**Who needs it**
- Stone yards that cut slabs into worktops and now re-lay each slab by crane between cuts.
- An integrator buys the machine and fits it into one customer's cutting room.

**Product**
- A wet, wall-mounted bridge saw for stone slabs, with a table that turns and tips.
- 20 machines a year.

**Work**
- Slabs up to 2,500 × 1,250 × 30 mm. All four edges are trimmed without re-laying.
- Mitres up to 45°.
- Feed up to 6 m/min.
- Cuts straight within 1 mm over the slab's length.
- The table carries 1,200 kg lying flat.
- It tips one slab to at least 70°, for loading from an upright rack.
- The slab lies no higher than 800 mm above the floor.

**Site**
- Two concrete walls, 3,700 mm apart in the clear, each 1,320 high, 300 thick and 3,900 long. They are not yet poured.
- Masonry is true only to 5 mm.
- Ceiling at 2,500 mm.
- The largest forklift on site lifts 1,000 kg.
- 400 V three-phase, 32 A. Connected load 10.7 kW.
- Water at 3 bar from a G1/2 outlet in the left wall.
- Spray and abrasive slurry all day. Electrical equipment to IP55.

**Safety**
- Stop buttons at the operator's controls and at the front of the left wall.
- The blade stands still within 10 s of a stop.

**Cost**
- Factory cost under €28,000, without masonry.

**Maker**
- A small steel fabrication and machining shop.
- Its milling machine travels 2 m.
- Two fitters build each machine.

## Design

**What the stone asks of the machine**

The largest slab weighs 2.5 × 1.25 × 0.03 m × 2,700 kg/m³ = 253 kg, so the 1,200 kg rating governs the table: 12 kN. A 400 mm blade at 1,450 rpm runs at 30 m/s. With 7.5 kW it has 49 N m, or 247 N at its edge. Cutting forces are therefore small. Weight, stiffness and tipping set the sizes.

The motors add up to 7.5 + 0.55 + 0.75 + 0.75 + 1.1 = 10.65 kW.

**One beam on two uneven walls**

The head could run between two beams or hang on the front of one. Rail seats on two separate beams can't be ground in one holding, so I take one box section, 250 × 250 × 10. Its wheel lines are 3,940 mm apart. An estimated 340 kg head bends it by FL³/48EI = 0.22 mm. A 200 × 200 × 8 section would give nearly 0.6 mm, over half the straightness allowance. In a 45° cut, sag moves the line sideways by as much.

The beam is longer than the mill's travel. Its two rail pads are welded on, then ground on face and edge in one holding. They have no shoulder, and each rail is set from the ground edge. Even if all the head's weight acted at the slide's middle, about 220 mm in front of the beam, the rails, 150 mm apart, would feel only 3.3 kN × 220 / 150 = 4.8 kN, shared by two blocks rated at 38.7 kN each.

Eight steel plates are cast into each wall top. The runways are shimmed and lined up first, and the plates are then tapped through the soles. The 26 mm holes leave 5 mm each way round the M16 bolts for later correction. The left wheels run on a V rail and guide the bridge. The right ones have a 32 mm flat tread on a 24 mm rail and accept 4 mm of error in width each way.

**Moving both ends, and feeding the blade**

Two synchronised bridge motors would need a second drive and could rack the bridge after a fault. One motor with a cross shaft costs less. At 1.5 kN on the far pinion, the 36 × 6 tubes twist by 0.011 rad over 3.36 m and the 25 mm stubs by about 0.005, together 0.4 mm at the rack. The bridge stands still during a cut.

All three linear axes use a size 50 worm reducer. On the bridge, 72 N m on a 24 mm radius gives 3 kN, against roughly 0.2 kN of rolling resistance. On the carriage, 84 N m gives 3.5 kN, against 247 N of cutting force. That is generous, but one size keeps spares and mountings common. At 30:1 the carriage reaches 7 m/min.

**Lifting and tilting in the spray**

Profile rails on the slide would need long seats and covers right above the blade. Two chromed 60 mm columns in wiped bronze bushes tolerate slurry better. A Tr30 × 6 screw lifts the slide: 60 N m × 2π / 6 mm × 0.3 = 18.8 kN, against about 2.2 kN of weight. The thread's 4° lead angle makes it self-locking, and a safety nut follows the working nut.

A belt-driven spindle adds bearings and puts a belt in the spray. The blade sits directly on a flat motor, whose underside is only 90 mm below the shaft. At 45° and the top of the mitre lift, the motor's tail passes about 16 mm under the beam. Cutting 3 mm into the battens, a 350 mm blade would bring the tilted head 18 mm lower and leave about 2 mm between the front nozzle and a 30 mm slab. The 400 mm blade leaves about 20.

Tilting is by hand, on two pivots with bolts in curved slots. While the head is tilted, a switch confines the lift to 72 mm of travel.

**A low table that turns and tips**

A post in two spaced bearings uses up height. A four-point slewing ring takes the tipping moment in 55 mm, and the slab lies at 695 mm. The 2,700 × 1,500 table turns in a circle of 3,090 mm and passes the nearer wall by 250. It is turned by hand and held by a tapered pin every 90°. A motor would add cost to a movement made a few times per slab.

A single jack in the middle has no room: the frame's underside is 400 mm above the floor and the ring is below it. Two 63/35 jacks therefore hang beside the pedestal. Lifting 12 kN and an estimated 3 kN top frame takes 15 × 0.545 = 8.2 kN m. At 60 bar, where the relief valve is set, the jacks give 37.4 kN on a 307 mm lever, or 11.5 kN m. The lever shrinks to 179 mm at 80°. A stroke needs 2.4 litres, 36 s at 4 l/min.

Four pegs hold the slab's lower edge. If two take all of a 253 kg slab, each bends with 1.25 kN × 100 mm, about 20 MPa in its 40 mm section.

The outer battens end 1,107 mm from the table's middle, and the largest slab at 1,250. End strips cut between the two would drop 55 mm onto the slats, where they could jam the blade and be thrown. A batten 240 mm wide therefore lies at each end, from 1,110 to 1,350 mm, and carries such a strip whatever its width.

With the table flat, the rear frame beam carries 15 × 545 / 1,005 = 8.1 kN, as it lies 1,005 mm behind the hinges. If its two outer rests took everything, 4.1 kN × 0.55 m on 83 cm³ gives 27 MPa.

**Steelwork for twenty machines**

Castings would need patterns that twenty machines a year can't repay. Most pieces are laser-cut S235 plate or sawn hollow section, MAG-welded and painted. Stiffness rather than strength sets most sections, so S235 suffices. S355 goes into the pendant arm with its post and stops, the crown yoke and the nut shelf.

Welding distorts, so the saddle's seats and both slewing-ring seats are milled afterwards, and hinge and jack holes are reamed in line. Shafts, wheels and flanges are turned. Blade flanges are stainless, and the guard is aluminium. Rails, racks, reducers, jacks, the slewing ring and the saw motor are bought.

**Cables, hoses and slurry**

One energy chain runs from the left wall to the bridge and a second from the beam to the carriage. Motor cables lie in the middle lane, with signals and water on either side. A slip ring feeds the power pack, which turns with the table. Its four hoses bend in the plane of the jacks' swing.

Pleated covers protect both runways and the left part of the beam, where a rubber curtain also hangs.

**Building and servicing it**

The runways and pedestal go down first, then the turning frame, jacks and top. The bridge is assembled, set on its rails and secured with keepers. The head is built on a bench, where its guides are tightened and dowelled with the columns in them. It is then hung on the blocks. Service means 17 grease nipples and battens on two screws each. The depth stop winds down by up to 65 mm for shallower cuts.

**Check against the brief**

- Slab size and four edges: the size and the reach are met; safe trimming is missed for shorter slabs that end between two battens, as their end strips can drop and be thrown. The blade's centre covers 2,970 × 2,700 mm. The slab drawn, 2,860 × 1,440 × 40 mm, is larger than the brief's.
- Mitre 45°: the angle is met. The cut lands about 260 mm further back, so with the slab crosswise it reaches only about 1,100 mm to the front of the table's middle, and the largest slab ends at 1,250. If its front end is turned to the rear first, the bevel leans the other way. An end mitre with the longer face on top is therefore missed; it needs about 150 mm more reach to the front, from the bridge's travel or the table's place.
- Feed 6 m/min: met, 7.
- Straightness 1 mm: to be tested. Sag uses 0.22.
- Table load 1,200 kg: to be tested. Only the rear frame beam is worked out here, for a spread load.
- Tipping 70°: the angle is met, 80°; safe tipping is missed, as nothing senses the pegs.
- Slab height 800 mm: met, 695 to its underside and 725 to the top of a 30 mm slab.
- Walls and masonry: met by lining up before tapping. On 5 mm of shims an M16 × 45 bolt still has 19 mm of thread, and 5 mm sideways leaves 12 mm of plate beside its hole.
- Ceiling 2,500 mm: met, 2,252 to the top of the lift motor with the head raised.
- Forklift 1,000 kg: the bridge is the heaviest lift, estimated at about 600 kg; to be weighed.
- Supply: met by the motors' ratings, 10.65 kW and about 23 A.
- Water: the inlet hose fits the G1/2 outlet; flow at 3 bar to be tested.
- IP55: to be tested. The gearmotors, the power pack, the water valve and the proximity switches must be ordered to it.
- Stop buttons: met, one on the pendant and one on the wall.
- Blade stop in 10 s: to be tested, with DC-injection braking.
- Cost: not costed. The single bridge motor, hand turning, common reducers and welded plate serve it. Parts and hours must be added up against €28,000 before release.
- Maker: the 2 m mill takes every milled seat, at most 660 mm across. Grinding the 3,520 mm rail pads needs a longer machine, to be found outside. The two fitters' hours have to be worked out.

Some weak spots remain, and I accept none of them. At 120 bar, each jack would pull the top onto its rests with 26 kN at the end of lowering. I estimate 220 MPa at the jack forks for that, close to S235's yield. If lifting were blocked, each jack would push with 37.5 kN, which makes 220 × 37.5 / 26 = 317 MPa. The power pack's relief valve is therefore set to 60 bar, which halves that to 159 MPa and leaves 11.5 kN m for lifting. The forks still need a strain test, and the load-holding valves must be shown to open at that pressure. To the right of the carriage the beam's rails and rack lie open, and only the blocks' wipers keep slurry out; a cover must be added there, with room for its folds at the end of the travel. Nothing senses the pegs; the table tips only while its button is held. A slab could slide off, so a switch at each peg socket must bar raising until all four pegs stand; it must not take a peg stowed across the socket for a standing one. Only 8 mm of a standing peg's tip shows under its arm, so the switch's place has to be worked out, and its lead's way over the hinges and through the slip ring. Where a shorter slab ends between two battens, its end strips still drop and could be thrown; further battens have to be worked out from the slabs' lengths.

The model that follows has neither these switches nor these further battens yet, nor the right-hand cover and the longer reach for mitres, and all four hold up its release.

design.py (build123d, millimetres) builds the pieces and their assembly, and ends with product, the parts list, where each made piece names the folder of its shop programs. Its other words: bodies: what moves as one, the first standing still; joins: how the copies of a body hold; joints: a tree, each at 0 in the pose drawn; flexible: thin and springy; stops: copies that meet at the end of a range; loops: pins that close a linkage; couples: gears, screws, belts and cables; springs: their two ends; cables: drawn only; order: each copy with the way it comes from, and how far; show: about six seconds of the product at work; prop: only held or worked on; slings: cloth or cord fast to two bodies; in_place: wound, tied or threaded where it sits; carries: the load of its use; yearly: how many are made in a year; spec: the ratings, loads, sizes and flows of such a product; turn: leaves its place by turning; drives: what moves each axis; tools: tool points with their payload; unit: two parts of one bought reducer or screw. Part 1 of 6:

FILE: design.py
"""Wall-mounted bridge saw for stone slabs, with a turning and tipping table."""

import math
from functools import cache

from build123d import *

# x runs along the beam from the middle between the walls, y along the walls from the table's axis.

# Standards
PITCH = {4: 0.7, 5: 0.8, 6: 1, 8: 1.25, 10: 1.5, 12: 1.75, 13.2: 1.337, 14: 2, 16: 2, 18: 1, 20: 2.5, 21: 1.814, 22: 1.5, 24: 3, 25: 1.5, 30: 1.5, 36: 2}
CLEAR = {4: 4.5, 5: 5.5, 6: 6.6, 8: 9, 10: 11, 12: 13.5, 16: 17.5}  # ISO 273
CAP_HEAD = {4: (7, 3), 5: (8.5, 4), 6: (10, 5), 8: (13, 6), 10: (16, 8)}  # ISO 4762: across, key
HEX_HEAD = {10: (16, 6.4), 12: (18, 7.5), 14: (21, 8.8), 16: (24, 10), 20: (30, 12.5)}  # ISO 4017: flats, height
DOME_HEAD = {4: (7.6, 2.2, 2.5), 5: (9.5, 2.75, 3), 6: (10.5, 3.3, 4)}  # ISO 7380: across, height, key
DRIVER_WAY = 15  # DIN 974 counterbore for M8
SUNK_HEAD = 2.24  # ISO 10642: head over thread
G_QUARTER, G_HALF = 13.2, 21  # ISO 228 pipe threads
KEY_W, KEY_H, KEY_L, KEY_SEAT, KEYWAY_TOP = 8, 7, 32, 4, 15.8  # DIN 6885 on a 25 mm shaft
SWITCH_D, SWITCH_HOLE, SWITCH_L, SWITCH_GAP = 18, 18.5, 80, 4  # inductive switch M18 x 1
FLAG_L, FLAG_W = 70, 25  # what a switch sees; the steel behind it lies over three sensing ranges away
OVERRUN, SWITCH_LUG_T, SWITCH_LUG_ROOT = 8, 6, 20  # a flag reaches its switch so far before the stop
BUFFER_D, BUFFER_H, STOP_W, STOP_T = 30, 30, 40, 20  # end stops
BOX_L, BOX_W, BOX_H, BOX_TAB, BOX_GLAND = 200, 160, 90, 5, 25  # terminal boxes
BOX_SCREWS, TERMINAL_W = [(0, -92), (0, 92)], 50
GLAND_FLATS = {7: 15, 13: 25, 17: 30, 21: 36}  # EN 62444 M12, M20, M25 and M32: thickest cable, spanner
ENTRY_W, ENTRY_H = 83, 58  # split entry frame that seals and grips each motor cable by itself
SOCKETS = {"wall": (0, 140), "signal": (0, 93), "plinth": (24, 93)}  # place and length of the housings 24B and 10B
EARTH_D, TAG_L, TAG_T, TAG_BARREL = 4.5, 19, 1.5, 5.5  # 6 mm2 earth wires and their ring terminals
CLIP_WALL, CLIP_FOOT, CLIP_SCREW = 2.3, 1.8, 7.5  # DIN 3016 P-clips
TAIL_L, SEAT_FIT = 36, 0.02  # hose ends; the grip of an N7 seat on its bearing
SEAT, SEAT_W, PILOT_FIT = 2, 63, 0.1  # seats that are milled after welding
GREASE_WAY, NIPPLE_THREAD = 3, 8
ANCHOR_HOLE, ANCHOR_WASHER = 26, (17, 45, 6)  # 5 of play each way round an M16 bolt, under a DIN 6340 washer

# Energy chains: the motor cables lie in the middle lane, the signal cable and the hose in the lanes beside it
CHAIN_W, CHAIN_H, CHAIN_R, LANE = 100, 50, 125, 32
MOTORS_D, SIGNAL_D, HOSE_D = 40, 20, 20
BRACKET_L, BRACKET_T, ANCHOR_T, BRACKET_SCREWS = 80, 4, 10, [(x, y) for x in (-25, 5) for y in (-32, 32)]
TROUGH_W, TROUGH_H, TROUGH_L, TROUGH_T = 110, 35, 2000, 3

BRIDGE_RANGE, CARRIAGE_RANGE, LIFT_RANGE = (-2600, 100), (-1850, 1120), (-80, 220)
HEAD_TILT, TABLE_TILT = 45, 80
MITRE_LIFT = (30, 102)  # the lift's travel while the head is tilted

# Walls and runways; a runway's own x points away from the table
WALL_X, WALL_T, WALL_H, WALL_L, TILE = 1850, 300, 1320, 3900, 345
RUN_X, RUN_Y, RUN_L = 1985, 505, 3820
RUN_TUBE = (140, 80, 8)  # wide, high, wall
SOLE_L, SOLE_W, SOLE_T, SOLE_PITCH, SOLES, ANCHOR_X, SOCKET_DEPTH = 260, 100, 15, 520, 8, 100, 35
INLAY, INLAY_STUD = (280, 140, 25), (19, 150)  # steel plates cast into the walls' tops, and their headed studs
RUN_TOP = WALL_H + SOLE_T + RUN_TUBE[1]
RUN_END_H, RUN_END_T = 210, 6
LEDGE_W, LEDGE_H = 12, 25  # the covers slide on the ledges, and the trucks' keepers reach under them
TRACK_X, TRACK_L, TRACK_W, TRACK_H, TRACK_CREST = -15, 3400, 24, 25, 6  # wheel rails
TRACK_FOOT_W, TRACK_FOOT_T, TRACK_SCREW_X, TRACK_PITCH, TRACK_SCREWS = 40, 12, -28, 400, 9
MODULE, PINION_TEETH, BACKLASH = 2, 24, 0.2  # 20 degree teeth
TOOTH, PINION_R = math.pi * MODULE, MODULE * PINION_TEETH / 2
RACK_W, RACK_HOLE_Z, RACK_SINK, RACK_SCREW_TEETH = 24, 8, 7, 40
RUN_RACK_TEETH, BEAM_RACK_TEETH, RUN_RACK_X, RACK_STRIP = 480, 560, 42, 20
RUN_BUFFER_Z, RUN_EARTH = 47, (-355, -16)
RUN_FOLD_W, RUN_FOLD_H, RUN_FOLD_DEPTH, RUN_FOLDS, FOLD_T = 200, 105, 28, 60, 2
CARRIER_T, CARRIER_FOLDS, END_FRAME_T, EAR = 1, 4, 2, 24  # a cover's carriers, and its screwed end frames
RUN_EARS = [(x, RUN_FOLD_H + 10) for x in (-60, 60)]
RUN_CHAIN_X, RUN_FIXED_Y, RUN_LOOP_Y, TROUGH_Y = -RUN_X - (SOLE_L + TROUGH_W) / 2, 170, -50, -400
WALL_BOX_Y, WALL_BOX_ZS, TAP_Y, TAP_Z = 1100, (1140, 900), 1500, 1100
STATION, STATION_H, STATION_Z, STATION_SCREWS, STATION_CABLE_D = 68, 53, 1100, [(0, -44), (0, 44)], 8  # second stop button

# Beam
BEAM, BEAM_WALL, BEAM_L, BEAM_Y, BEAM_Z = 250, 10, 3720, 1715, 1500
BEAM_FRONT, BEAM_BACK, BEAM_TOP = BEAM_Y - BEAM / 2, BEAM_Y + BEAM / 2, BEAM_Z + BEAM / 2
BEAM_END_W, BEAM_END_H, BEAM_END_T = 340, 264, 20
BEAM_BOLTS = [(y, z) for y in (-150, 150) for z in (-112, -38, 38)]
BEAM_DOWELS = [(150, 66), (150, -75)]
PAD_W, PAD_T, PAD_STOCK, RAIL_X = 40, 13.5, 0.5, 80  # the rails' seats
RAIL_L, RAIL_W, RAIL_H, RAIL_PITCH, RAIL_SINK, RAIL_Z = 3520, 28, 26, 80, 12, 75  # profile rail, size 30
RAIL_SCREWS = RAIL_L // RAIL_PITCH
BLOCK_H, BLOCK_W, BLOCK_L, BLOCK_X, BLOCK_THREAD = 45, 60, 97.4, 205, 10
BLOCK_HOLES = [(x, y) for x in (-20, 20) for y in (-20, 20)]
BLOCK_PORT = 42  # a block takes its grease through the top of an end cap
BEAM_BUFFER_Y = 20
FOLD_H, FOLD_W, FOLD_DEPTH, FOLDS = 384, 210, 40, 44  # beam bellows
BEAM_EARS = [(side * (FOLD_H / 2 + 10), y) for side in (-1, 1) for y in (30, 180)]
HANGER_X, HANGER_T, HANGER_Z, HANGER_H = -1834, 12, 1570, 90
CURTAIN_FRONT, CURTAIN_BACK, CURTAIN_TOP, CURTAIN_HEM, CURTAIN_T = 1060, 1860, 1615, 240, 3
CURTAIN_BAR_L, CURTAIN_BAR_W, CURTAIN_BAR_T, CURTAIN_PITCH, CURTAIN_SCREWS = 440, 40, 3, 130, 4
LASER_Z = 1637
CHAIN_Y, CHAIN_FIXED_X, CHAIN_LOOP_X, MAST_X, MAST_T = 1807, -20, -845, -105, 10
CHAIN_FOOT = BEAM_TOP + TROUGH_T + ANCHOR_T
TROUGH_X, TRAY_X, TRAY_Y, TRAY_Z = -850, -720, BEAM_BACK + TROUGH_W / 2, 1575
BEAM_BOX, BOX_SHELF_T, BEAM_EARTH = (700, 2000, 1553), 8, (135, 15)

# Trucks
TRUCK_FRONT, TRUCK_L, TRUCK_W, TRUCK_LOW, TRUCK_TOP, TRUCK_T, CHEEK_T = 1380, 750, 210, 1370, 1595, 10, 20
TRUCK_Y = TRUCK_FRONT + TRUCK_L / 2
TRUCK_IN, TRUCK_OUT = RUN_X - TRUCK_W / 2, RUN_X + TRUCK_W / 2
WHEEL_R, WHEEL_RIM_R, WHEEL_W, WHEELBASE = 60, 68, 36, 580
WHEEL_X, AXLE_Z = RUN_X + TRACK_X, RUN_TOP + TRACK_H + WHEEL_R
WHEEL_BEARING = (25, 52, 20.6)  # 3205-2RS: bore, outside, width
AXLE_D, AXLE_THREAD, AXLE_THREAD_L, SPACER_BORE = 32, 20, 32, 26
AXLE_KEY = 10  # a hexagon socket holds the axle while its nut is turned
KEEPER_D, KEEPER_L, KEEPER_DOG, KEEPER_WASHER, KEEPER_PLAY = 24, 35, 18, (25, 44, 4), 1
KEEPER_Z = RUN_TOP - LEDGE_H - KEEPER_PLAY - KEEPER_DOG / 2
BRIDGE_SWITCH_YS, BRIDGE_SWITCH_Z, RUN_FLAG_Z = (2030, 2095), 1406, 1340

# Drives
SHAFT_D, SHAFT_FIT = 25, 0.02
SHAFT_Y, SHAFT_Z = 1945, RUN_TOP + RACK_W - MODULE + PINION_R  # cross shaft
PINION_W, PINION_L, PINION_HUB, PINION_GRUB_Z = 22, 38, 41, 30
PINION_X = RUN_X + RUN_RACK_X - PINION_W / 2
STUB_X, STUB_L, MIDDLE_STUB_L, SOCKET_L, CROSS_PIN_D, CROSS_PIN_AT = 1670, 456, 220, 66, 8, 30
TORQUE_TUBE_D, TORQUE_TUBE_WALL, TORQUE_TUBE_X, TORQUE_TUBE_L = 36, 6, 50, 1680
UNIT_BOLTS, UNIT_FLANGE, SHAFT_WAY_D, SHAFT_LUG_T = [(0, -49.5), (0, 49.5)], 14, 40, 15  # UCFL205
WORM_OFFSET, WORM_FACE, WORM_FLANGE, HOLLOW_L, SPIGOT_D, MOTOR_D = 50, 43.5, 90, 92, 70, 156  # worm reducer 50, motor IEC 80
HUB_L = 12  # the hollow shaft stands out so far, with a set screw
WORM_SCREWS = [(x, y) for x in (-30, 30) for y in (-30, 30)]
MOTOR_GLAND = (232, -150)
STUB_KEYS = (TRUCK_IN - WORM_FLANGE - STUB_X, PINION_X + PINION_L / 2 - STUB_X)
RUN_RACK_Y = SHAFT_Y - 199 * TOOTH

# Carriage; x counts from the middle of the head
HEAD_X = 450
SADDLE_W, SADDLE_LOW, SADDLE_TOP, SADDLE_T, SADDLE_SINK = 530, 1295, 1670, 20, 7
BLOCK_SEAT, BLOCK_SEAT_X, STRIKER_X = 1.5, 165, 225
SADDLE_BACK = BEAM_FRONT - PAD_T - BLOCK_H + BLOCK_SEAT
SADDLE_FRONT = SADDLE_BACK - SADDLE_T
BLOCKS = [(x, z) for z in (-RAIL_Z, RAIL_Z) for x in (-BLOCK_X, BLOCK_X)]
BLOCK_SCREWS = [(x + u, z + v) for x, z in BLOCKS for u, v in BLOCK_HOLES]
BLOCK_NIPPLES = [(x - math.copysign(BLOCK_PORT, x), z) for x, z in BLOCKS]
SHELF_RIGHT, SHELF_BACK, SHELF_T = 190, 1748, 15
SHELF_TOP = SADDLE_TOP + SHELF_T
FEED_X, FEED_Y, FEED_Z = -190, 1608, BEAM_TOP + 3  # the feed pinion's lower face
FEED_PLATE_R, FEED_PLATE_T, FEED_BOLT_R, FEED_BOLT_HOLE, FEED_WASHER = 56, 20, 70, 15, (13, 24, 2.5)
FEED_BEARING, FEED_FILLET, SPIGOT_SEAT = (30, 62, 16), 0.8, 3.5  # 6206-2RS: bore, outside, width
FEED_KEYS = (PINION_L / 2, SHELF_TOP + FEED_PLATE_T + WORM_FLANGE - FEED_Z)
FEED_END = FEED_KEYS[1] + HOLLOW_L / 2 + HUB_L
BEAM_RACK_X, BEAM_RACK_Y = HEAD_X + FEED_X - 41 * TOOTH, FEED_Y + PINION_R + RACK_W - MODULE
FEED_TURN = 135  # the motor points back and to the left
FEED_SWITCHES, HEAD_BOX, HEAD_EARTH = [(-80, 1725), (-25, 1725)], (80, 1648), (-50, 1660)
EDGE_T, EDGE_LIP, EDGE_X, EDGE_SCREW_X, EDGE_SCREWS = 3, 36, 271, 248, (-140, 0, 140)  # bellows flanges
VALVE_X, VALVE_Z, VALVE_FOOT, VALVE_SCREWS = -190, 1640, 4, [(-30, 0), (30, 0)]
WASHER_D, WASHER_T = 42, 4  # shaft end washers

# Slide
COLUMN_D, COLUMN_FIT, COLUMN_X, COLUMN_SEAT = 60, 0.06, 95, 5
GUIDE_D, GUIDE_BORE, GUIDE_L, GUIDE_Z, GUIDE_FLAT = 100, 62, 340, 1488, 47
GUIDE_SCREWS, GUIDE_DOWELS, GUIDE_DOWEL_DEPTH = (-84, -28, 28, 84), (-56, 56), 11
BUSH_D, BUSH_L, WIPER_L, WIPER_SINK, PRESS = 70, 60, 7, 4, 0.05
SNAP_D, SNAP_T, BUSH_DEPTH = 71.8, 1.5, WIPER_SINK + WIPER_L + BUSH_L  # snap ring SB 70
COLUMN_Y = SADDLE_FRONT + SEAT - GUIDE_FLAT
RAM_TUBE, RAM_Y, RAM_LOW, RAM_TOP = (180, 80, 5), 1372, 1098, 1865
RAM_FRONT, RAM_BACK = RAM_Y - RAM_TUBE[1] / 2, RAM_Y + RAM_TUBE[1] / 2
RAM_CAP_T, RAM_DOWELS, RAM_DRAINS = 18, [(-72, 0), (72, 0)], [(-30, 0), (30, 0)]
RAM_BOLTS = [(x, y + v) for x, y in RAM_DOWELS for v in (-22, 22)]
YOKE_W, YOKE_FRONT, FOOT_BACK, FOOT_T, CROWN_BACK, CROWN_T = 270, 1326, 1504, 20, 1520, 25
CROWN_TOP, FOOT_LOW = RAM_TOP + CROWN_T, RAM_LOW - FOOT_T
DEPTH_STOP, DEPTH_SWITCH, DEPTH_NUT_H = (-95, 1545), (-95, 1575), 10
DEPTH_D, DEPTH_BORE, DEPTH_DISC_D, DEPTH_DISC_T, DEPTH_NOSE, DEPTH_THREAD_L = 30, 21, 80, 12, 10, 35
DEPTH_L = RAM_TOP - DEPTH_NUT_H + LIFT_RANGE[0] - SHELF_TOP
TOP_SWITCH, MITRE_SWITCH, MITRE_FLAG_T = (0, 25), (-30, -25), 20  # in the saddle, about the beam's middle
SQUARE_SWITCH = (25, 1450)  # sees the cradle while the blade is upright
SAW_CABLE_D, SENSOR_LEAD_D, RAM_CLIPS, SADDLE_CLIPS = 18, 5, (1680, 1270), [(43, 1630), (-55, 1630)]
EYE_W, EYE_H, EYE_T = 110, 70, 15
STRIP_W, STRIP_H, STRIP_T, STRIP_X, STRIP_Z, STRIP_SCREWS = 40, 285, 2, 52, 1357, (-130, 130)
LIFT_X, LEAD_D, LEAD, LEAD_L = 190, 30, 6, 444  # Tr30 x 6
NUT_Z, NUT_D, NUT_L, NUT_FLANGE, NUT_SHELF_T = 1628, 38, 46, 14, 25
NUT_FLANGE_D, NUT_SCREW_R, SAFETY_NUT_L, WEAR_GAP = 62, 25, 24, 3
TAPER = (30, 55, 17, 13)  # 32006: bore, outside, width, outer ring's width
THRUST_L, THRUST_FLANGE_D, THRUST_FLANGE_T, THRUST_RIB = 52, 104, 12, (-17, -25)  # inside

# Head tilt, spindle and guard
PIVOT_Y, PIVOT_Z, PIVOT_D, CLAMP_R, CLAMP_ANGLE = 1530, 1025, 16, 135, 195
CRADLE_W, CRADLE_L, CRADLE_Y, CRADLE_T, SECTOR_T = 190, 360, 1520, 12, 15
SHIM_W, SHIM_T, CLAMP_WASHER_T, HOSE_CLIP_Y = 44, 0.5, 5, 1688
HORN_W, HORN_L = 48, SADDLE_LOW - PIVOT_Z - MITRE_LIFT[1] - OVERRUN
SECTOR_X = CRADLE_W / 2 + SECTOR_T + SHIM_T
SAW_Y, SAW_Z, SAW_BODY, SAW_BODY_L, SAW_L, SAW_BOSS = 1325, 962, 180, 420, 520, 100  # flat saw motor
SAW_FEET = [(x, y) for x in (-60, 60) for y in (-145, 145)]
SAW_FACE = [(x, y) for x in (-62, 62) for y in (-62, 62)]
SAW_GLAND = (124, 0, -265)  # the mouth of its cable entry
ARBOR_D, ARBOR_SHOULDER, ARBOR_SEAT, ARBOR_END, ARBOR_THREAD, ARBOR_KEY_W, ARBOR_KEYWAY = 60, 15, 65, 107, 36, 18, 34.4
BLADE_D, BLADE_CORE, BLADE_KERF, BLADE_SEGMENTS = 400, 2.6, 3.6, 28
FLANGE_D, FLANGE_RIM, INNER_FLANGE_T, OUTER_FLANGE_T = 150, 8, 35, 18
BLADE_AT = ARBOR_SHOULDER + INNER_FLANGE_T
BLADE_Y = SAW_Y - BLADE_AT - BLADE_CORE / 2
GUARD_R, GUARD_SKIRT, GUARD_DEPTH, GUARD_T, GUARD_BACK_T, GUARD_BEND = 235, 45, 105, 3, 5, 6
GUARD_POSTS = [(-224, -20), (-224, 78), (-78, 224), (78, 224), (224, 78), (224, -20)]
GUARD_POST = 16
FLAP_ARM_L, FLAP_ARM, FLAP_ARM_AT, FLAP_SCREWS = 160, 25, 45, (-130, -30)
FLAP_DROP, FLAP_T, FLAP_STRIP_W, FLAP_STRIP_T, FLAP_PAD, FLAP_PAD_T = 80, 3, 18, 2, 96, 8
MANIFOLD_X, MANIFOLD_W, MANIFOLD_H, MANIFOLD_T, MANIFOLD_LOW, OUTLET_X = 200, 60, 40, 35, -42, 12
INLET_DEPTH, OUTLET_DEPTH, NOZZLE_BORE = 18, 20, 6
# The nozzles lie close to the blade and high on it, so that they clear the stone in a mitre cut
FRONT_NOZZLE = [(0, 0, -26), (0, -28, -36), (0, -58, -36), (-8, -86, -36), (-36, -88, -40), (-64, -88, -44), (-92, -88, -48), (-120, -88, -50), (-154, -78, -70)]
REAR_NOZZLE = [(0, 0, -26), (-22, -8, -44), (-48, -16, -56), (-76, -24, -62), (-104, -32, -68), (-136, -54, -90)]

# Pendant
POST_X, POST_Y, ARM_Z, ARM_L, ARM_SWING = 1885, 1300, 1805, 1020, 14
ARM_D, ARM_SEAT, ARM_WALL, ARM_BEND, ARM_DROP, ARM_TAIL = 33.7, 34, 4, 100, 295, 8
POST_D, POST_SOCKET_D, POST_SOCKET_H, POST_FLANGE_D, POST_FLANGE_T, POST_RECESS = 48, 56, 90, 94, 12, 20
POST_SCREW_R, PENDANT_CABLE_D, LINING_T = 37, 12, 2
DISC_D, DISC_BORE, DISC_T, DISC_FREE, DISC_H, DISC_PIN = 40, 20.4, 2.25, 3.15, 2.7, 20  # disc spring DIN 2093 A 40
FINGER_T, FINGER_R, FINGER_ANGLE, STOP_LUG_Z = 20, 50, 45, 78  # a finger swings between two lugs
TOE_R, TOE_Z = 62, 50  # the finger's toe stands over a switch while the arm is parked
ARM_RANGE = (0, 60)  # from just before the head's path to just before the wall
SLEEVE_D, SLEEVE_L, SLEEVE_SEAT, SLEEVE_GRUBS = 50, 90, 70, (40, 70)
PENDANT_W, PENDANT_H, PENDANT_DEPTH, PENDANT_T, PENDANT_BEND, PENDANT_CAP_T, PENDANT_TURN = 200, 390, 88, 2, 3, 4, -39
O_RING, O_RING_GROOVE, O_RING_Z = (33, 2.5), (37.7, 3.3), 28  # squeezed by 20%
ARM_LEAD_IN = (0.7, 2)  # deep and long: 15 to 20 degrees to ISO 3601-2, where the arm enters the O-ring
RIM_W, RIM_T, RIM_THREAD, GASKET_T, GASKET_SET, SPACER_D = 18, 12, 7.3, 3, 2, 8  # the panel's seat
PANEL_SCREWS = [(x, z) for x in (-90, 90) for z in (-170, -20, 170)]
DISPLAY_W, DISPLAY_H, DISPLAY_Z = 100, 64, -80
DISPLAY_SCREWS = [(x, z) for x in (-58, 58) for z in (-28, 28)]
CONTROL_HOLE, CONTROL_PITCH, KNOB_Z = 22.3, 58, -185  # IEC 60947 panel holes
KNOBS = [(0, KNOB_Z), (CONTROL_PITCH, KNOB_Z)]
STOP_BUTTON = (-CONTROL_PITCH, KNOB_Z)
BUTTONS = [(k * CONTROL_PITCH, z) for z in (-245, -295, -345) for k in (-1, 0, 1)]
CONTROLS = [STOP_BUTTON, *KNOBS, *BUTTONS]

# Pedestal; x counts from the table's axis
TABLE_X = 55
PLINTH_W, PLINTH_L, PLINTH_H, PLINTH_AT, PLINTH_BOX_Y = 1170, 1300, 50, (-55, 65), 590
BASE_D, BASE_BORE, BASE_T, BASE_ANCHOR_R, BASE_ANCHORS = 880, 400, 20, 414, 8
DRUM_D, DRUM_H, DRUM_T, DRUM_HOLE_Z, GROMMET_D = 760, 229, 10, 110, 25
DECK_D, DECK_T, SLIP_D, SLIP_L, SLIP_H = 780, 25, 56, 70, 30
DECK_DRAIN_D, DECK_DRAIN_R, WEEP_D, SLIP_SPACER = 30, 250, 20, (6.4, 12, 15)
DRUM_Z = PLINTH_H + BASE_T
DECK_Z = DRUM_Z + DRUM_H
RING_D, RING_RACE, RING_BORE, RING_H, RING_STEP = 650, 544, 440, 55, 11  # slewing ring
RING_OUTER_R, RING_INNER_R, RING_BOLTS = 308, 236, 12
DECK_SEAT, TURN_SEAT = (260, (RING_D + PILOT_FIT) / 2), ((RING_BORE - PILOT_FIT) / 2, 330)  # inner and outer radius
DECK_TOP = DECK_Z + DECK_T
RING_Z, SLIP_Z = DECK_TOP - SEAT, DECK_TOP + SLIP_SPACER[2]
LOCK_R, LOCK_ANGLE, BRAKE_ANGLE, LOCK_D, LOCK_FIT, LOCK_TRAVEL = 450, -40, -55, 25, 0.06, 25
BRAKE_R, BASE_EARTH, SOCKET_WAY = 420, (60, 415), 32  # the clamp bears inside the index holes
LOCK_LUG_Z, LOCK_LUG_T, LOCK_SWITCH_Y, COLLAR_H, PEDAL_T = 155, 20, 42, 16, 8
LOCK_TAPER = (18, 14, 20)  # at the root, at the tip, long
SPRING_D, SPRING_WIRE, SPRING_COILS, SPRING_FREE, SPRING_L = 34, 3, 12, 140, DECK_Z - COLLAR_H - LOCK_LUG_Z - LOCK_LUG_T
PEDAL_Z, PEDAL_W, PEDAL_SWING, HOOK_X, HOOK_T = DRUM_Z + LOCK_TRAVEL, 110, 20, -64, 12  # trodden down, the pedal swings under a hook
LENGTHWISE_R, LENGTHWISE_EAR = 490, 50  # a switch outside the index pin's circle sees a flag while the table lies along the beam
BRAKE_STUD, BRAKE_LEVER, SHOE_D, SHOE_H, SHOE_LINING, SHOE_GUIDE = 63, 150, 39.5, 28, 4, (40, 50, 42)

# Turning frame
TURN_W, TURN_T, TURN_BORE, TURN_Z = 1020, 25, 300, RING_Z + RING_H - SEAT
TURN_DRAIN_D, TURN_DRAINS = 40, [(x, y) for x in (-385, 385) for y in (-385, 385)]
TURN_CLAMPS = [(x, y) for x in (-400, 400) for y in (-300, 300)]  # screws hold the plate by these holes while its seat is milled
LID_D, LID_T, LID_SCREW_R, LID_GASKET_T, LID_GASKET_SET, LID_GLAND, LID_GLAND_H = 360, 6, 167, 3, 2.5, 25, 30
FRAME_WALL = 8  # the jacks' forks are welded on this wall
FRAME_TUBE, FRAME_L, FRAME_Y, FRAME_TIES = (80, 120, FRAME_WALL), 2520, 460, (-1210, -460, 460, 1210)
FRAME_LOW = TURN_Z + TURN_T
FRAME_TOP, FRAME_FRONT = FRAME_LOW + FRAME_TUBE[1], -FRAME_Y - FRAME_TUBE[0] / 2
DRAIN_D, REST_T, RESTS = 7, 15, (-1060, -105, 105, 1060)
HINGES, HINGE_Y, HINGE_Z, PIN_D, PIN_FIT = (-955, 0, 955), -545, 485, 30, 0.08
LUG_T, KNUCKLE_T, LEAF_X, LUG_R, PIN_HEAD, PIN_TIP = 15, 25, 98, 32, 6, 7.5
LEAF_FRONT, LEAF_BACK, LEAF_TOE = 150, 90, 10  # a hinge leaf's root runs along its joist, before and behind the pin
PIN_BUSH_D, PIN_BUSH_FLANGE_D, PIN_BUSH_FLANGE_T, END_PLAY = 36, 46, 3, 0.5
HINGE_PLAY = 1  # beside each leaf of the middle hinge
KNUCKLE_XS = [LEAF_X - PIN_BUSH_FLANGE_T - play for play in (6, HINGE_PLAY, 6)]  # the middle hinge locates the top, the outer ones float
JACK_X, FORK_GAP, FORK_WRAP, JACK_EYE_W = 730, 36, 40, 30
HINGE_OUTLET, JACK_OUTLET = LUG_T + 18, LUG_T + FORK_GAP / 2  # where the pins' grease comes out
JACK_FOOT, JACK_EYE, JACK_CLOSED, JACK_STROKE = (-350, 235), (230, 490), 625, 400  # y and z of the pins
JACK_L = math.dist(JACK_FOOT, JACK_EYE)
JACK_RISE = math.degrees(math.atan2(JACK_EYE[1] - JACK_FOOT[1], JACK_EYE[0] - JACK_FOOT[0]))
JACK_PORTS, PORT_MOUTH = (66, JACK_CLOSED - 113), 57
BARREL_D, OIL_D, OIL_BEND = 75, 14, 80  # oil hoses EN 857 2SC DN6, which bend to a radius of 75
BAND_AT, BAND_W, BAND_T, BAND_HOSE = 220, 12, 0.8, (BARREL_D + OIL_D) / 2  # a band holds the rod side's hose beside the barrel
TWIN_L, TWIN_W, TWIN_H, TWIN_COVER, TWIN_PITCH = 53, 30, 27, 3, 29  # twin hose clamp DIN 3015-3, size 2
TWIN_PLATE, TWIN_BOSS, TWIN_XS = (55, TWIN_W, 5), (14, 8.5), (-600, -125, 350)  # its weld plate, and its places behind the rear beam
PUMP_X, PUMP_Y, PUMP_PLATE_T, PUMP_BOLTS = -1030, 340, 10, [(0, -41), (0, 41)]
DOWN_SWITCH_Y = FRAME_Y + FRAME_TUBE[0] / 2 + SWITCH_LUG_ROOT

# Table top
TOP_W, TOP_L, TOP_TUBE, SPINE_TUBE, SPINE_Y = 2700, 1500, (80, 80, 4), (80, 80, 6), 230
JOISTS, ARMS = (-1296, -1060, -850, -105, 105, 850, 1060, 1296), (-730, -242, 242, 730)
NOGGINS = (-1296, -730, -105, 105, 730, 1296)
TOP_LOW = FRAME_TOP + REST_T
TOP_Z, SLAT_Z = TOP_LOW + TOP_TUBE[1] / 2, TOP_LOW + TOP_TUBE[1]
JOIST_L = TOP_L / 2 - SPINE_Y - TOP_TUBE[0] / 2
JOIST_Y, LINK_X = (TOP_L - JOIST_L) / 2, (ARMS[2] + ARMS[3]) / 2
SLATS, SLAT_W, ARM_SLAT_W, SLAT_T = (-1260, -1072, -885, -580, -395, -95, 95, 395, 580, 885, 1072, 1260), 180, 100, 25
BATTENS, BATTEN_W, BATTEN_H, BATTEN_L, BATTEN_SHIFT, BATTEN_BORE, BATTEN_SINK = (-95, -1072, -580, 580, 1072), 70, 55, 1380, 30, 12, 40  # the middle batten, then the four outer ones
END_BATTENS, END_BATTEN_W, END_BATTEN_SHIFT = (-1260, 1260), 240, -30  # they reach from the outer battens to the table's ends
PEG_D, PEG_TIP_D, PEG_L, PEG_Y = 40, 24, 290, -705  # stowed in the arms, stood in their sockets for tipping
PEG_RELIEF, PEG_HOLE, PEG_PIN_D, PEG_PIN_HOLE, PEG_PIN_AT = 3, 14, 12, 12.2, 110
PEG_Z = TOP_LOW + TOP_TUBE[2] + PEG_D / 2
SLAB_W, SLAB_L, SLAB_T, SLAB_AT = 2860, 1440, 40, (105, 36)
SLAB_Z = SLAT_Z + SLAT_T + BATTEN_H
CUT_STEP = -620  # the bridge's way to the kerf in the slab

# The entries of each terminal box: the way that its wall faces, the place in that wall, and the cable's diameter
GLANDS = {
    "wall": {"motors": (0, -15, 43, MOTORS_D), "earth": (0, 55, 43, EARTH_D)},
    "signal": {"signal": (0, 40, 43, SIGNAL_D), "stop station": (0, -40, 25, STATION_CABLE_D)},
    "plinth": {"pump": (180, 50, 45, 14), "lengthwise switch": (0, 6, 45, SENSOR_LEAD_D), "lock switch": (0, -22, 45, SENSOR_LEAD_D), "earth": (0, -50, 45, EARTH_D)},
    "beam": {"runway signal": (0, 40, 43, SIGNAL_D), "runway motors": (90, -50, 43, MOTORS_D), "beam motors": (90, 50, 43, MOTORS_D),
             "front switch": (180, -60, 43, SENSOR_LEAD_D), "back switch": (180, -30, 49, SENSOR_LEAD_D), "laser": (180, 0, 55, SENSOR_LEAD_D),
             "beam signal": (270, -68, 52, SIGNAL_D), "pendant": (270, -32, 23, PENDANT_CABLE_D), "arm switch": (270, 32, 22, SENSOR_LEAD_D),
             "bridge motor": (270, 45, 55, 14), "earth": (270, 72, 22, EARTH_D)},
    "head": {"motors": (0, 29, 43, MOTORS_D), "signal": (0, -48, 43, SIGNAL_D),
             "feed motor": (90, -32, 23, 14), "earth": (90, 36, 22, EARTH_D), "valve": (90, 68, 22, SENSOR_LEAD_D),
             "right switch": (90, 30, 55, SENSOR_LEAD_D), "left switch": (90, 58, 55, SENSOR_LEAD_D),
             "saw motor": (270, 68, 52, SAW_CABLE_D), "lift motor": (270, 31, 23, 14), "square switch": (270, -30, 55, SENSOR_LEAD_D),
             "depth switch": (270, -30, 22, SENSOR_LEAD_D), "mitre switch": (270, -56, 22, SENSOR_LEAD_D), "top switch": (270, -82, 22, SENSOR_LEAD_D)},
}

# Where a piece's own z points
UP, DOWN = Rot(0, 0, 0), Rot(180, 0, 0)
FORE, AFT = Rot(90, 0, 0), Rot(-90, 0, 0)
RIGHT = Plane.YZ.location
LEFT = RIGHT * DOWN
OUT, IN = {-1: LEFT, 1: RIGHT}, {-1: RIGHT, 1: LEFT}
SIDES = (-1, 1)
UNIT_GRUB, HUB_GRUB = (Pos(0, SHAFT_D / 2 + 6, z) * AFT for z in (31, (HOLLOW_L + HUB_L) / 2))
VALVE_PORTS = [Pos(-26, 28, 26) * LEFT, Pos(0, -21, 26) * FORE]  # in, out
NIPPLE = Rot(Z=-45) * Pos(X=GUIDE_D / 2) * RIGHT
NUT_NIPPLE = Rot(Z=-60) * Pos(NUT_FLANGE_D / 2, 0, NUT_FLANGE / 2) * RIGHT
STATION_GLAND = Pos(-STATION / 2, 0, 18) * LEFT
STAND, HANG = (Align.CENTER, Align.CENTER, Align.MIN), (Align.CENTER, Align.CENTER, Align.MAX)


def row(count, pitch):
    """Evenly spaced places about zero."""
    return [(k - (count - 1) / 2) * pitch for k in range(count)]


def polar(r, angle):
    return r * math.cos(math.radians(angle)), r * math.sin(math.radians(angle))


def circle_of(r, count, start=0.0):
    return [polar(r, start + k * 360 / count) for k in range(count)]


def about(centre, points):
    return [(centre[0] + u, centre[1] + v) for u, v in points]


def rack_holes(teeth):
    return row(teeth // RACK_SCREW_TEETH, RACK_SCREW_TEETH * TOOTH)


def outline(*corners, on=Plane.XY):
    """A closed sketch through its corners; a third number rounds that corner."""
    with BuildSketch(on) as sketch:
        with BuildLine():
            Polyline(*[c[:2] for c in corners], close=True)
        make_face()
        for x, y, radius in [c for c in corners if len(c) == 3]:
            fillet(sketch.vertices().sort_by_distance((x, y, 0))[0], radius)
    return sketch.sketch


def half(*corners):
    """Half the section of a round piece, as radius and height."""
    return outline(*corners, on=Plane.XZ)


def raise_plate(sketch, thickness):
    extrude(sketch, amount=thickness, dir=(0, 0, 1))


def drill(points, d, face=UP, depth=None):
    with Locations(face), Locations(*points):
        Hole(d / 2, depth)


def drill_blind(points, d, face, depth):
    """Holes that end in the drill's point."""
    with Locations(face), Locations(*points):
        Cylinder(d / 2, depth, align=HANG, mode=Mode.SUBTRACT)
        with Locations((0, 0, -depth)):
            Cone(0, d / 2, 0.3 * d, align=HANG, mode=Mode.SUBTRACT)


def tap_drill(d):
    return round(d - PITCH[d], 1)


def tap_blind(points, d, face, depth):
    """Blind threads, drilled three pitches deeper."""
    drill_blind(points, tap_drill(d), face, depth + 3 * PITCH[d])
    drill(points, d, face, depth)


def hexagon(flats, z, height, mode=Mode.ADD):
    corners = circle_of(flats / math.sqrt(3), 6)
    extrude(outline(*corners, on=Plane.XY.offset(z)), amount=height, dir=(0, 0, 1), mode=mode)


def key_seats(heights):
    """Seats on the +x side of a shaft that stands along z."""
    with BuildSketch(Plane.YZ.offset(SHAFT_D / 2 - KEY_SEAT)) as seats:
        with Locations(*[(0, z) for z in heights]):
            SlotOverall(KEY_L, KEY_W, rotation=90)
    extrude(seats.sketch, amount=KEY_H, mode=Mode.SUBTRACT)


def box_tube(section, length):
    """A length of EN 10219 hollow section along x."""
    wide, high, wall = section
    with BuildSketch(Plane.YZ) as ring:
        RectangleRounded(wide, high, 2 * wall)
        RectangleRounded(wide - 2 * wall, high - 2 * wall, wall, mode=Mode.SUBTRACT)
    extrude(ring.sketch, amount=length / 2, both=True)


def chamfered_bar(d, length, edge=1):
    revolve(half((0, 0), (d / 2 - edge, 0), (d / 2, edge), (d / 2, length - edge), (d / 2 - edge, length), (0, length)), Axis.Z)


def channel(wide, high, wall, radius, on):
    """The section of a sheet bent to a U."""
    w, n = wide / 2, wide / 2 - wall
    return outline((-w, high), (-w, 0, radius + wall), (w, 0, radius + wall), (w, high), (n, high), (n, wall, radius), (-n, wall, radius), (-n, high), on=on)


def ears(points, face, thickness):
    """The tabs that a cover's end frame is screwed by."""
    with BuildSketch(Plane(face)) as tabs, Locations(*points):
        RectangleRounded(EAR, EAR, 2)
    extrude(tabs.sketch, amount=thickness)


def box_wall(turn):
    """How far the wall that faces that way lies from a terminal box's middle."""
    return (BOX_W if turn % 180 else BOX_L) / 2


SOLE_YS, TRACK_YS, RAIL_XS = row(SOLES, SOLE_PITCH), row(TRACK_SCREWS, TRACK_PITCH), row(RAIL_SCREWS, RAIL_PITCH)
ANCHOR_BOLTS = [(side * ANCHOR_X, 0) for side in SIDES]
WALL_BOXES = [(RUN_Y - WALL_BOX_Y, z - WALL_H) for z in WALL_BOX_ZS]
WALL_BOX_SOCKETS = [point for box in WALL_BOXES for point in about(box, BOX_SCREWS)]
WALL_TAP = [(RUN_Y - TAP_Y, TAP_Z - WALL_H)]
WALL_IN, WALL_MIDDLE, WALL_OUT = (WALL_X - RUN_X + k * WALL_T / 2 for k in range(3))
WALL_END = Pos(WALL_MIDDLE, WALL_L / 2, STATION_Z - WALL_H) * Rot(Z=180) * FORE
PLINTH_SOCKETS = circle_of(BASE_ANCHOR_R, BASE_ANCHORS, 180 / BASE_ANCHORS)
POST_SCREWS, SLIP_SCREWS = circle_of(POST_SCREW_R, 4, 75), circle_of(SLIP_D / 2 + 10, 3)
FEED_SCREWS = circle_of(math.hypot(*WORM_SCREWS[0]), 4, FEED_TURN + 45)
FEED_BOLTS, LID_SCREWS, DECK_DRAINS = circle_of(FEED_BOLT_R, 3), circle_of(LID_SCREW_R, 6), circle_of(DECK_DRAIN_R, 4, 45)
NUT_HOLES = circle_of(NUT_SCREW_R, 6, 30)
NUT_SCREWS = [(x, y) for x, y in NUT_HOLES if abs(x) > LEAD_D / 2]
RING_OUTER, RING_INNER = circle_of(RING_OUTER_R, RING_BOLTS), circle_of(RING_INNER_R, RING_BOLTS)
INDEX_HOLES, BOLT_WAY = circle_of(LOCK_R, 4, LOCK_ANGLE), polar(RING_OUTER_R, 45)
CURTAIN_AT = (CURTAIN_FRONT + CURTAIN_BAR_L / 2, CURTAIN_TOP - CURTAIN_BAR_W / 2)
CURTAIN_HOLES = [(y, 0) for y in row(CURTAIN_SCREWS, CURTAIN_PITCH)]
FOLD_FRONT = SADDLE_FRONT - EDGE_T
RAM_ON_YOKE = (0, RAM_Y - COLUMN_Y)
POST_SEAT = POST_SOCKET_H + PIN_BUSH_FLANGE_T + LINING_T


# Runways


def make_runway():
    with BuildPart() as tube:
        box_tube(RUN_TUBE, RUN_L)
        drill([(y, -TRACK_X - TRACK_SCREW_X) for y in TRACK_YS], 8, Pos(Z=RUN_TUBE[1] / 2), RUN_TUBE[2])
        drill([RUN_EARTH], 6, Pos(Y=-RUN_TUBE[0] / 2) * FORE, RUN_TUBE[2])
    return tube.part


def make_sole_plate():
    with BuildPart() as plate:
        with BuildSketch():
            RectangleRounded(SOLE_L, SOLE_W, 5)
        extrude(amount=SOLE_T)
        drill(ANCHOR_BOLTS, ANCHOR_HOLE)
    return plate.part


def make_runway_end():
    w = TRUCK_W / 2
    with BuildPart() as plate:
        raise_plate(outline((-w, 0, 5), (w, 0, 5), (w, RUN_END_H, 5), (-w, RUN_END_H, 5)), RUN_END_T)
        drill([(0, 20)], 10)  # vents and drains the tube
        drill(about((0, RUN_TUBE[1]), RUN_EARS), 5)
    return plate.part


def make_runway_ledge():
    with BuildPart() as ledge:
        Box(RUN_L, LEDGE_W, LEDGE_H, align=HANG)
    return ledge.part


def make_rack_strip():
    with BuildPart() as strip:
        Box(round(RUN_RACK_TEETH * TOOTH), RACK_STRIP, RACK_STRIP, align=STAND)
        drill([(x, RACK_HOLE_Z) for x in rack_holes(RUN_RACK_TEETH)], 6, FORE)
    return strip.part


def buffer_lug(height):
    """Carries a buffer at that height."""
    w, top = STOP_W / 2, height + BUFFER_D / 2 + 2
    with BuildPart() as lug:
        raise_plate(outline((-w, 0), (w, 0), (w, top, 10), (-w, top, 10)), STOP_T)
        drill([(0, height)], 8)
    return lug.part


def make_runway_stop():
    return buffer_lug(RUN_BUFFER_Z)


def make_beam_stop():
    return buffer_lug(BEAM_BUFFER_Y)


def make_switch_flag():
    with BuildPart() as flag:
        Box(FLAG_L, FLAG_W, FLAG_W, align=STAND)
    return flag.part


def make_chain_trough():
    with BuildPart() as trough:
        extrude(channel(TROUGH_W, TROUGH_H, TROUGH_T, TROUGH_T + 1, Plane.XZ), amount=TROUGH_L / 2, both=True)
    return trough.part


# Trucks


def cheek_blank(*dips):
    """A truck's side about the middle between its axles, with those corners in its lower edge."""
    end, low, high = TRUCK_L / 2 - TRUCK_T, TRUCK_LOW - AXLE_Z, TRUCK_TOP - TRUCK_T - AXLE_Z
    raise_plate(outline((-end, low), *about((0, low), dips), (end, low), (end, high), (-end, high)), CHEEK_T)


def make_inner_cheek():
    shaft, beam = (SHAFT_Y - TRUCK_Y, SHAFT_Z - AXLE_Z), (BEAM_Y - TRUCK_Y, BEAM_Z - AXLE_Z)
    with BuildPart() as cheek:
        cheek_blank()
        drill([(y, 0) for y in row(2, WHEELBASE)], AXLE_D)
        drill([shaft], SPIGOT_D + 1)
        drill(about(shaft, WORM_SCREWS), CLEAR[8])
        drill(about(beam, BEAM_BOLTS), 12)
        drill(about(beam, BEAM_DOWELS), 10)
    return cheek.part


def make_outer_cheek():
    shaft = (SHAFT_Y - TRUCK_Y, SHAFT_Z - AXLE_Z)
    with BuildPart() as cheek:
        cheek_blank(*[(y + u, z) for y in row(2, WHEELBASE) for u, z in ((-40, 0), (-22, -14), (22, -14), (40, 0))])
        drill([(y, 0) for y in row(2, WHEELBASE)], WHEEL_BEARING[0])
        drill([shaft], SHAFT_WAY_D)
        drill(about(shaft, WORM_SCREWS), DRIVER_WAY)  # to reach the reducer's screws
        drill(about(shaft, UNIT_BOLTS), 14)
        drill([(y, KEEPER_Z - AXLE_Z) for y in row(2, WHEELBASE)], KEEPER_D)
    return cheek.part


def make_truck_end():
    w, n = TRUCK_W / 2, TRUCK_W / 2 - CHEEK_T
    high, arch = TRUCK_TOP - TRUCK_T - TRUCK_LOW, RUN_TOP + TRACK_H + 5 - TRUCK_LOW
    with BuildPart() as plate:
        raise_plate(outline((-w, 0), (-n, 0), (-n, arch, 5), (n, arch, 5), (n, 0), (w, 0), (w, high), (-w, high)), TRUCK_T)
        drill(about((0, RUN_TOP - TRUCK_LOW), RUN_EARS), 5)
    return plate.part


def make_left_truck_top():
    """Its outrigger takes the runway chain straight over the trough."""
    w, end, chain = TRUCK_W / 2, TRUCK_L / 2, RUN_CHAIN_X + RUN_X
    tip = chain - CHAIN_W / 2
    with BuildPart() as plate:
        raise_plate(outline((w, -end), (w, end), (-w, end), (-w, 2 * BRACKET_L - end), (tip, BRACKET_L - end, 5), (tip, -end, 5)), TRUCK_T)
        drill(about((chain, BRACKET_L / 2 - end), [(y, x) for x, y in BRACKET_SCREWS]), 6)
    return plate.part


def make_right_truck_top():
    """Its nose carries the pendant's post ahead of the head's path."""
    w, end, (x, y) = TRUCK_W / 2, TRUCK_L / 2, (POST_X - RUN_X, POST_Y - TRUCK_Y)
    with BuildPart() as plate:
        raise_plate(outline((w, -end), (w, end), (-w, end), (-w, y + 125), (x - 55, y + 55, 40), (x - 55, y - 55, 40), (x + 40, y - 55, 40)), TRUCK_T)
        drill(about((x, y), POST_SCREWS), 8)
        drill(about((x, y), [polar(TOE_R, FINGER_ANGLE)]), SWITCH_HOLE)
    return plate.part


def wheel(*tread):
    """A wheel with that tread; its bearing sits between a shoulder and a DIN 472 circlip."""
    seat, b, w = (WHEEL_BEARING[1] - SEAT_FIT) / 2, WHEEL_BEARING[2] / 2, WHEEL_W / 2
    with BuildPart() as part:
        revolve(half((seat - 4, -w), *tread, (seat + 1, w), (seat, w - 1), (seat, -b), (seat - 4, -b)), Axis.Z)
        with Locations((0, 0, b)):
            Cylinder(55 / 2, 2.15, align=STAND, mode=Mode.SUBTRACT)
    return part.part


def make_flat_wheel():
    w = WHEEL_W / 2
    return wheel((WHEEL_R - 2, -w), (WHEEL_R, 2 - w), (WHEEL_R, w - 2), (WHEEL_R - 2, w))


def make_vee_wheel():
    w, r, apex = WHEEL_W / 2, WHEEL_RIM_R, WHEEL_R - TRACK_CREST / 2
    flank = [(apex - 1, 2), (apex + 2, 2), (r, r - apex), (r, w - 1), (r - 1, w)]
    return wheel(*[(x, -z) for x, z in reversed(flank)], *flank)


def make_wheel_axle():
    """Stands on the shoulder that locates the bearing."""
    shoulder = WHEEL_X - WHEEL_BEARING[2] / 2
    big, seat, thread = (AXLE_D - 0.04) / 2, (WHEEL_BEARING[0] - 0.01) / 2, AXLE_THREAD / 2
    tail, neck = TRUCK_IN - shoulder, round(TRUCK_OUT - shoulder) - 6
    tip = neck + 5 + AXLE_THREAD_L
    with BuildPart() as axle:
        revolve(half((0, tail), (big - 1, tail), (big, tail + 1), (big, 0), (seat, 0), (seat, neck - 1), (seat - 1, neck), (thread - 2, neck),
                     (thread - 2, neck + 5), (thread, neck + 5), (thread, tip - 2), (thread - 2, tip), (0, tip)), Axis.Z)
        drill_blind([(0, 0)], AXLE_KEY, Pos(Z=tip), AXLE_KEY + 2)
        hexagon(AXLE_KEY + 0.1, tip - AXLE_KEY, AXLE_KEY, Mode.SUBTRACT)
    return axle.part


def make_axle_spacer():
    length = TRUCK_OUT - CHEEK_T - WHEEL_X - WHEEL_BEARING[2] / 2
    with BuildPart() as spacer:
        chamfered_bar(AXLE_D, length, 0.5)
        drill([(0, 0)], SPACER_BORE)
    return spacer.part


# Beam and cross shaft


def make_beam():
    with BuildPart() as beam:
        box_tube((BEAM, BEAM, BEAM_WALL), BEAM_L)
        drill([(BEAM_RACK_X + x, BEAM_RACK_Y - RACK_HOLE_Z - BEAM_Y) for x in rack_holes(BEAM_RACK_TEETH)], 6, Pos(Z=BEAM / 2), BEAM_WALL)
    return beam.part


def make_beam_end():
    with BuildPart() as plate:
        with BuildSketch():
            RectangleRounded(BEAM_END_W, BEAM_END_H, 10)
            RectangleRounded(BEAM - 80, BEAM - 80, 30, mode=Mode.SUBTRACT)
        extrude(amount=BEAM_END_T)
        drill(BEAM_BOLTS, CLEAR[12])
        drill(BEAM_DOWELS, 10)
    return plate.part


def make_rail_pad():
    """The rail lies on its face, and is set straight from its lower edge."""
    # The welded beam is too long for the mill, so face and edge are ground and there is no shoulder
    with BuildPart() as pad:
        with Locations((0, PAD_STOCK / 2)):
            Box(RAIL_L, PAD_W - PAD_STOCK, PAD_T, align=STAND)
        drill([(x, 0) for x in RAIL_XS], 8)
    return pad.part


def make_shaft_lug():
    root = BEAM_BACK - SHAFT_Y
    with BuildPart() as lug:
        raise_plate(outline((root, -60), (0, -78, 30), (45, -60, 20), (45, 60, 20), (0, 78, 30), (root, 110)), SHAFT_LUG_T)
        drill([(0, 0)], SHAFT_WAY_D)
        drill(UNIT_BOLTS, 14)
    return lug.part

def make_bellows_hanger():
    """Straddles the beam, ends the bellows, and reaches forward for the curtain and the laser. About the beam's middle."""
    front, high, inside, b = FOLD_FRONT - BEAM_Y, FOLD_H / 2, FOLD_FRONT + FOLD_DEPTH - BEAM_Y, BEAM / 2
    tip, low, top = CURTAIN_FRONT - BEAM_Y, HANGER_Z - BEAM_Z, HANGER_Z + HANGER_H - BEAM_Z
    screws = [(front + FOLD_W - y, z) for z, y in BEAM_EARS]
    with BuildPart() as plate:
        raise_plate(outline((front, -high), (front + FOLD_W, -high), (front + FOLD_W, -b), (inside, -b, 5), (inside, b, 5), (front + FOLD_W, b), (front + FOLD_W, high),
                            (front, high), (front, top, 10), (tip, top, 10), (tip, low, 10), (front, low, 30)), HANGER_T)
        ears(screws, UP, HANGER_T)
        drill(screws, 5)
        drill(about((CURTAIN_AT[0] - BEAM_Y, CURTAIN_AT[1] - BEAM_Z), CURTAIN_HOLES), 6)
        drill([(round(BLADE_Y) - BEAM_Y, LASER_Z - BEAM_Z)], SWITCH_HOLE)
    return plate.part


def make_curtain():
    """About the middle of its row of screws."""
    y, z = CURTAIN_AT
    edge, under = CURTAIN_BAR_L / 2, BEAM_Z - FOLD_H / 2 - EAR - z
    with BuildPart() as sheet:
        raise_plate(outline((-edge, CURTAIN_HEM - z), (CURTAIN_BACK - y, CURTAIN_HEM - z), (CURTAIN_BACK - y, under), (edge, under, 5), (edge, CURTAIN_TOP - z), (-edge, CURTAIN_TOP - z)), CURTAIN_T)
        drill(CURTAIN_HOLES, CLEAR[6])
    return sheet.part


def make_curtain_bar():
    with BuildPart() as bar:
        with BuildSketch():
            RectangleRounded(CURTAIN_BAR_L, CURTAIN_BAR_W, 4)
        extrude(amount=CURTAIN_BAR_T)
        drill(CURTAIN_HOLES, CLEAR[6])
    return bar.part


def make_chain_anchor():
    with BuildPart() as plate:
        with BuildSketch():
            RectangleRounded(BRACKET_L, CHAIN_W - 12, 5)
        extrude(amount=ANCHOR_T)
        drill(BRACKET_SCREWS, 6)
    return plate.part


def make_box_shelf():
    """About the terminal box."""
    root, left, right = BEAM_BACK - BEAM_BOX[1], -BOX_W / 2 - 25, BEAM_EARTH[0] + 15
    with BuildPart() as plate:
        raise_plate(outline((left, root), (right, root), (right, BOX_L / 2, 20), (left, BOX_L / 2, 20)), BOX_SHELF_T)
        drill([*[(y, x) for x, y in BOX_SCREWS], BEAM_EARTH], 6)
    return plate.part


def make_torque_tube():
    with BuildPart() as tube:
        Cylinder(TORQUE_TUBE_D / 2, TORQUE_TUBE_L, align=STAND)
        drill([(0, 0)], TORQUE_TUBE_D - 2 * TORQUE_TUBE_WALL)
        for end in (DOWN, Pos(Z=TORQUE_TUBE_L)):
            drill_blind([(0, 0)], SHAFT_D, end, SOCKET_L)
        drill([(0, CROSS_PIN_AT), (0, TORQUE_TUBE_L - CROSS_PIN_AT)], CROSS_PIN_D, RIGHT)
    return tube.part


def make_middle_stub():
    with BuildPart() as stub:
        chamfered_bar(SHAFT_D - SHAFT_FIT, MIDDLE_STUB_L)
        drill([(0, CROSS_PIN_AT), (0, MIDDLE_STUB_L - CROSS_PIN_AT)], CROSS_PIN_D, RIGHT)
    return stub.part


def make_end_stub():
    with BuildPart() as stub:
        chamfered_bar(SHAFT_D - SHAFT_FIT, STUB_L)
        drill([(0, CROSS_PIN_AT)], CROSS_PIN_D, RIGHT)
        key_seats(STUB_KEYS)
    return stub.part


def make_pinion():
    base, root, tip = PINION_R * math.cos(math.radians(20)), PINION_R - 1.25 * MODULE, PINION_R + MODULE

    def involute(r):
        angle = math.acos(base / r)
        return math.degrees(math.tan(angle) - angle)

    at_base = math.degrees((TOOTH / 2 - BACKLASH) / 2 / PINION_R) + involute(PINION_R)
    radii, step = [base + (tip - base) * (k / 5) ** 2 for k in range(6)], 360 / PINION_TEETH
    with BuildPart() as pinion:
        with BuildSketch():
            with BuildLine():
                for mid in [k * step for k in range(PINION_TEETH)]:
                    for side in SIDES:
                        Line(polar(root, mid + side * at_base), polar(base, mid + side * at_base))
                        Spline(*[polar(r, mid + side * (at_base - involute(r))) for r in radii])
                    ThreePointArc(*[polar(tip, mid + k * (at_base - involute(tip))) for k in (-1, 0, 1)])
                    ThreePointArc(polar(root, mid + at_base), polar(root, mid + step / 2), polar(root, mid + step - at_base))
            make_face()
        raise_plate(None, PINION_W)
        Cylinder(PINION_HUB / 2, PINION_L, align=STAND)
        drill([(0, 0)], SHAFT_D)
        chamfer(pinion.edges().filter_by(GeomType.CIRCLE).filter_by(lambda e: e.is_closed and abs(e.center().Z - PINION_W) > 1), 1)
        Box(KEYWAY_TOP, KEY_W, PINION_L, align=(Align.MIN, Align.CENTER, Align.MIN), mode=Mode.SUBTRACT)
        drill([(0, 0)], 6, Pos(0, PINION_HUB / 2, PINION_GRUB_Z) * AFT, 10)
    return pinion.part
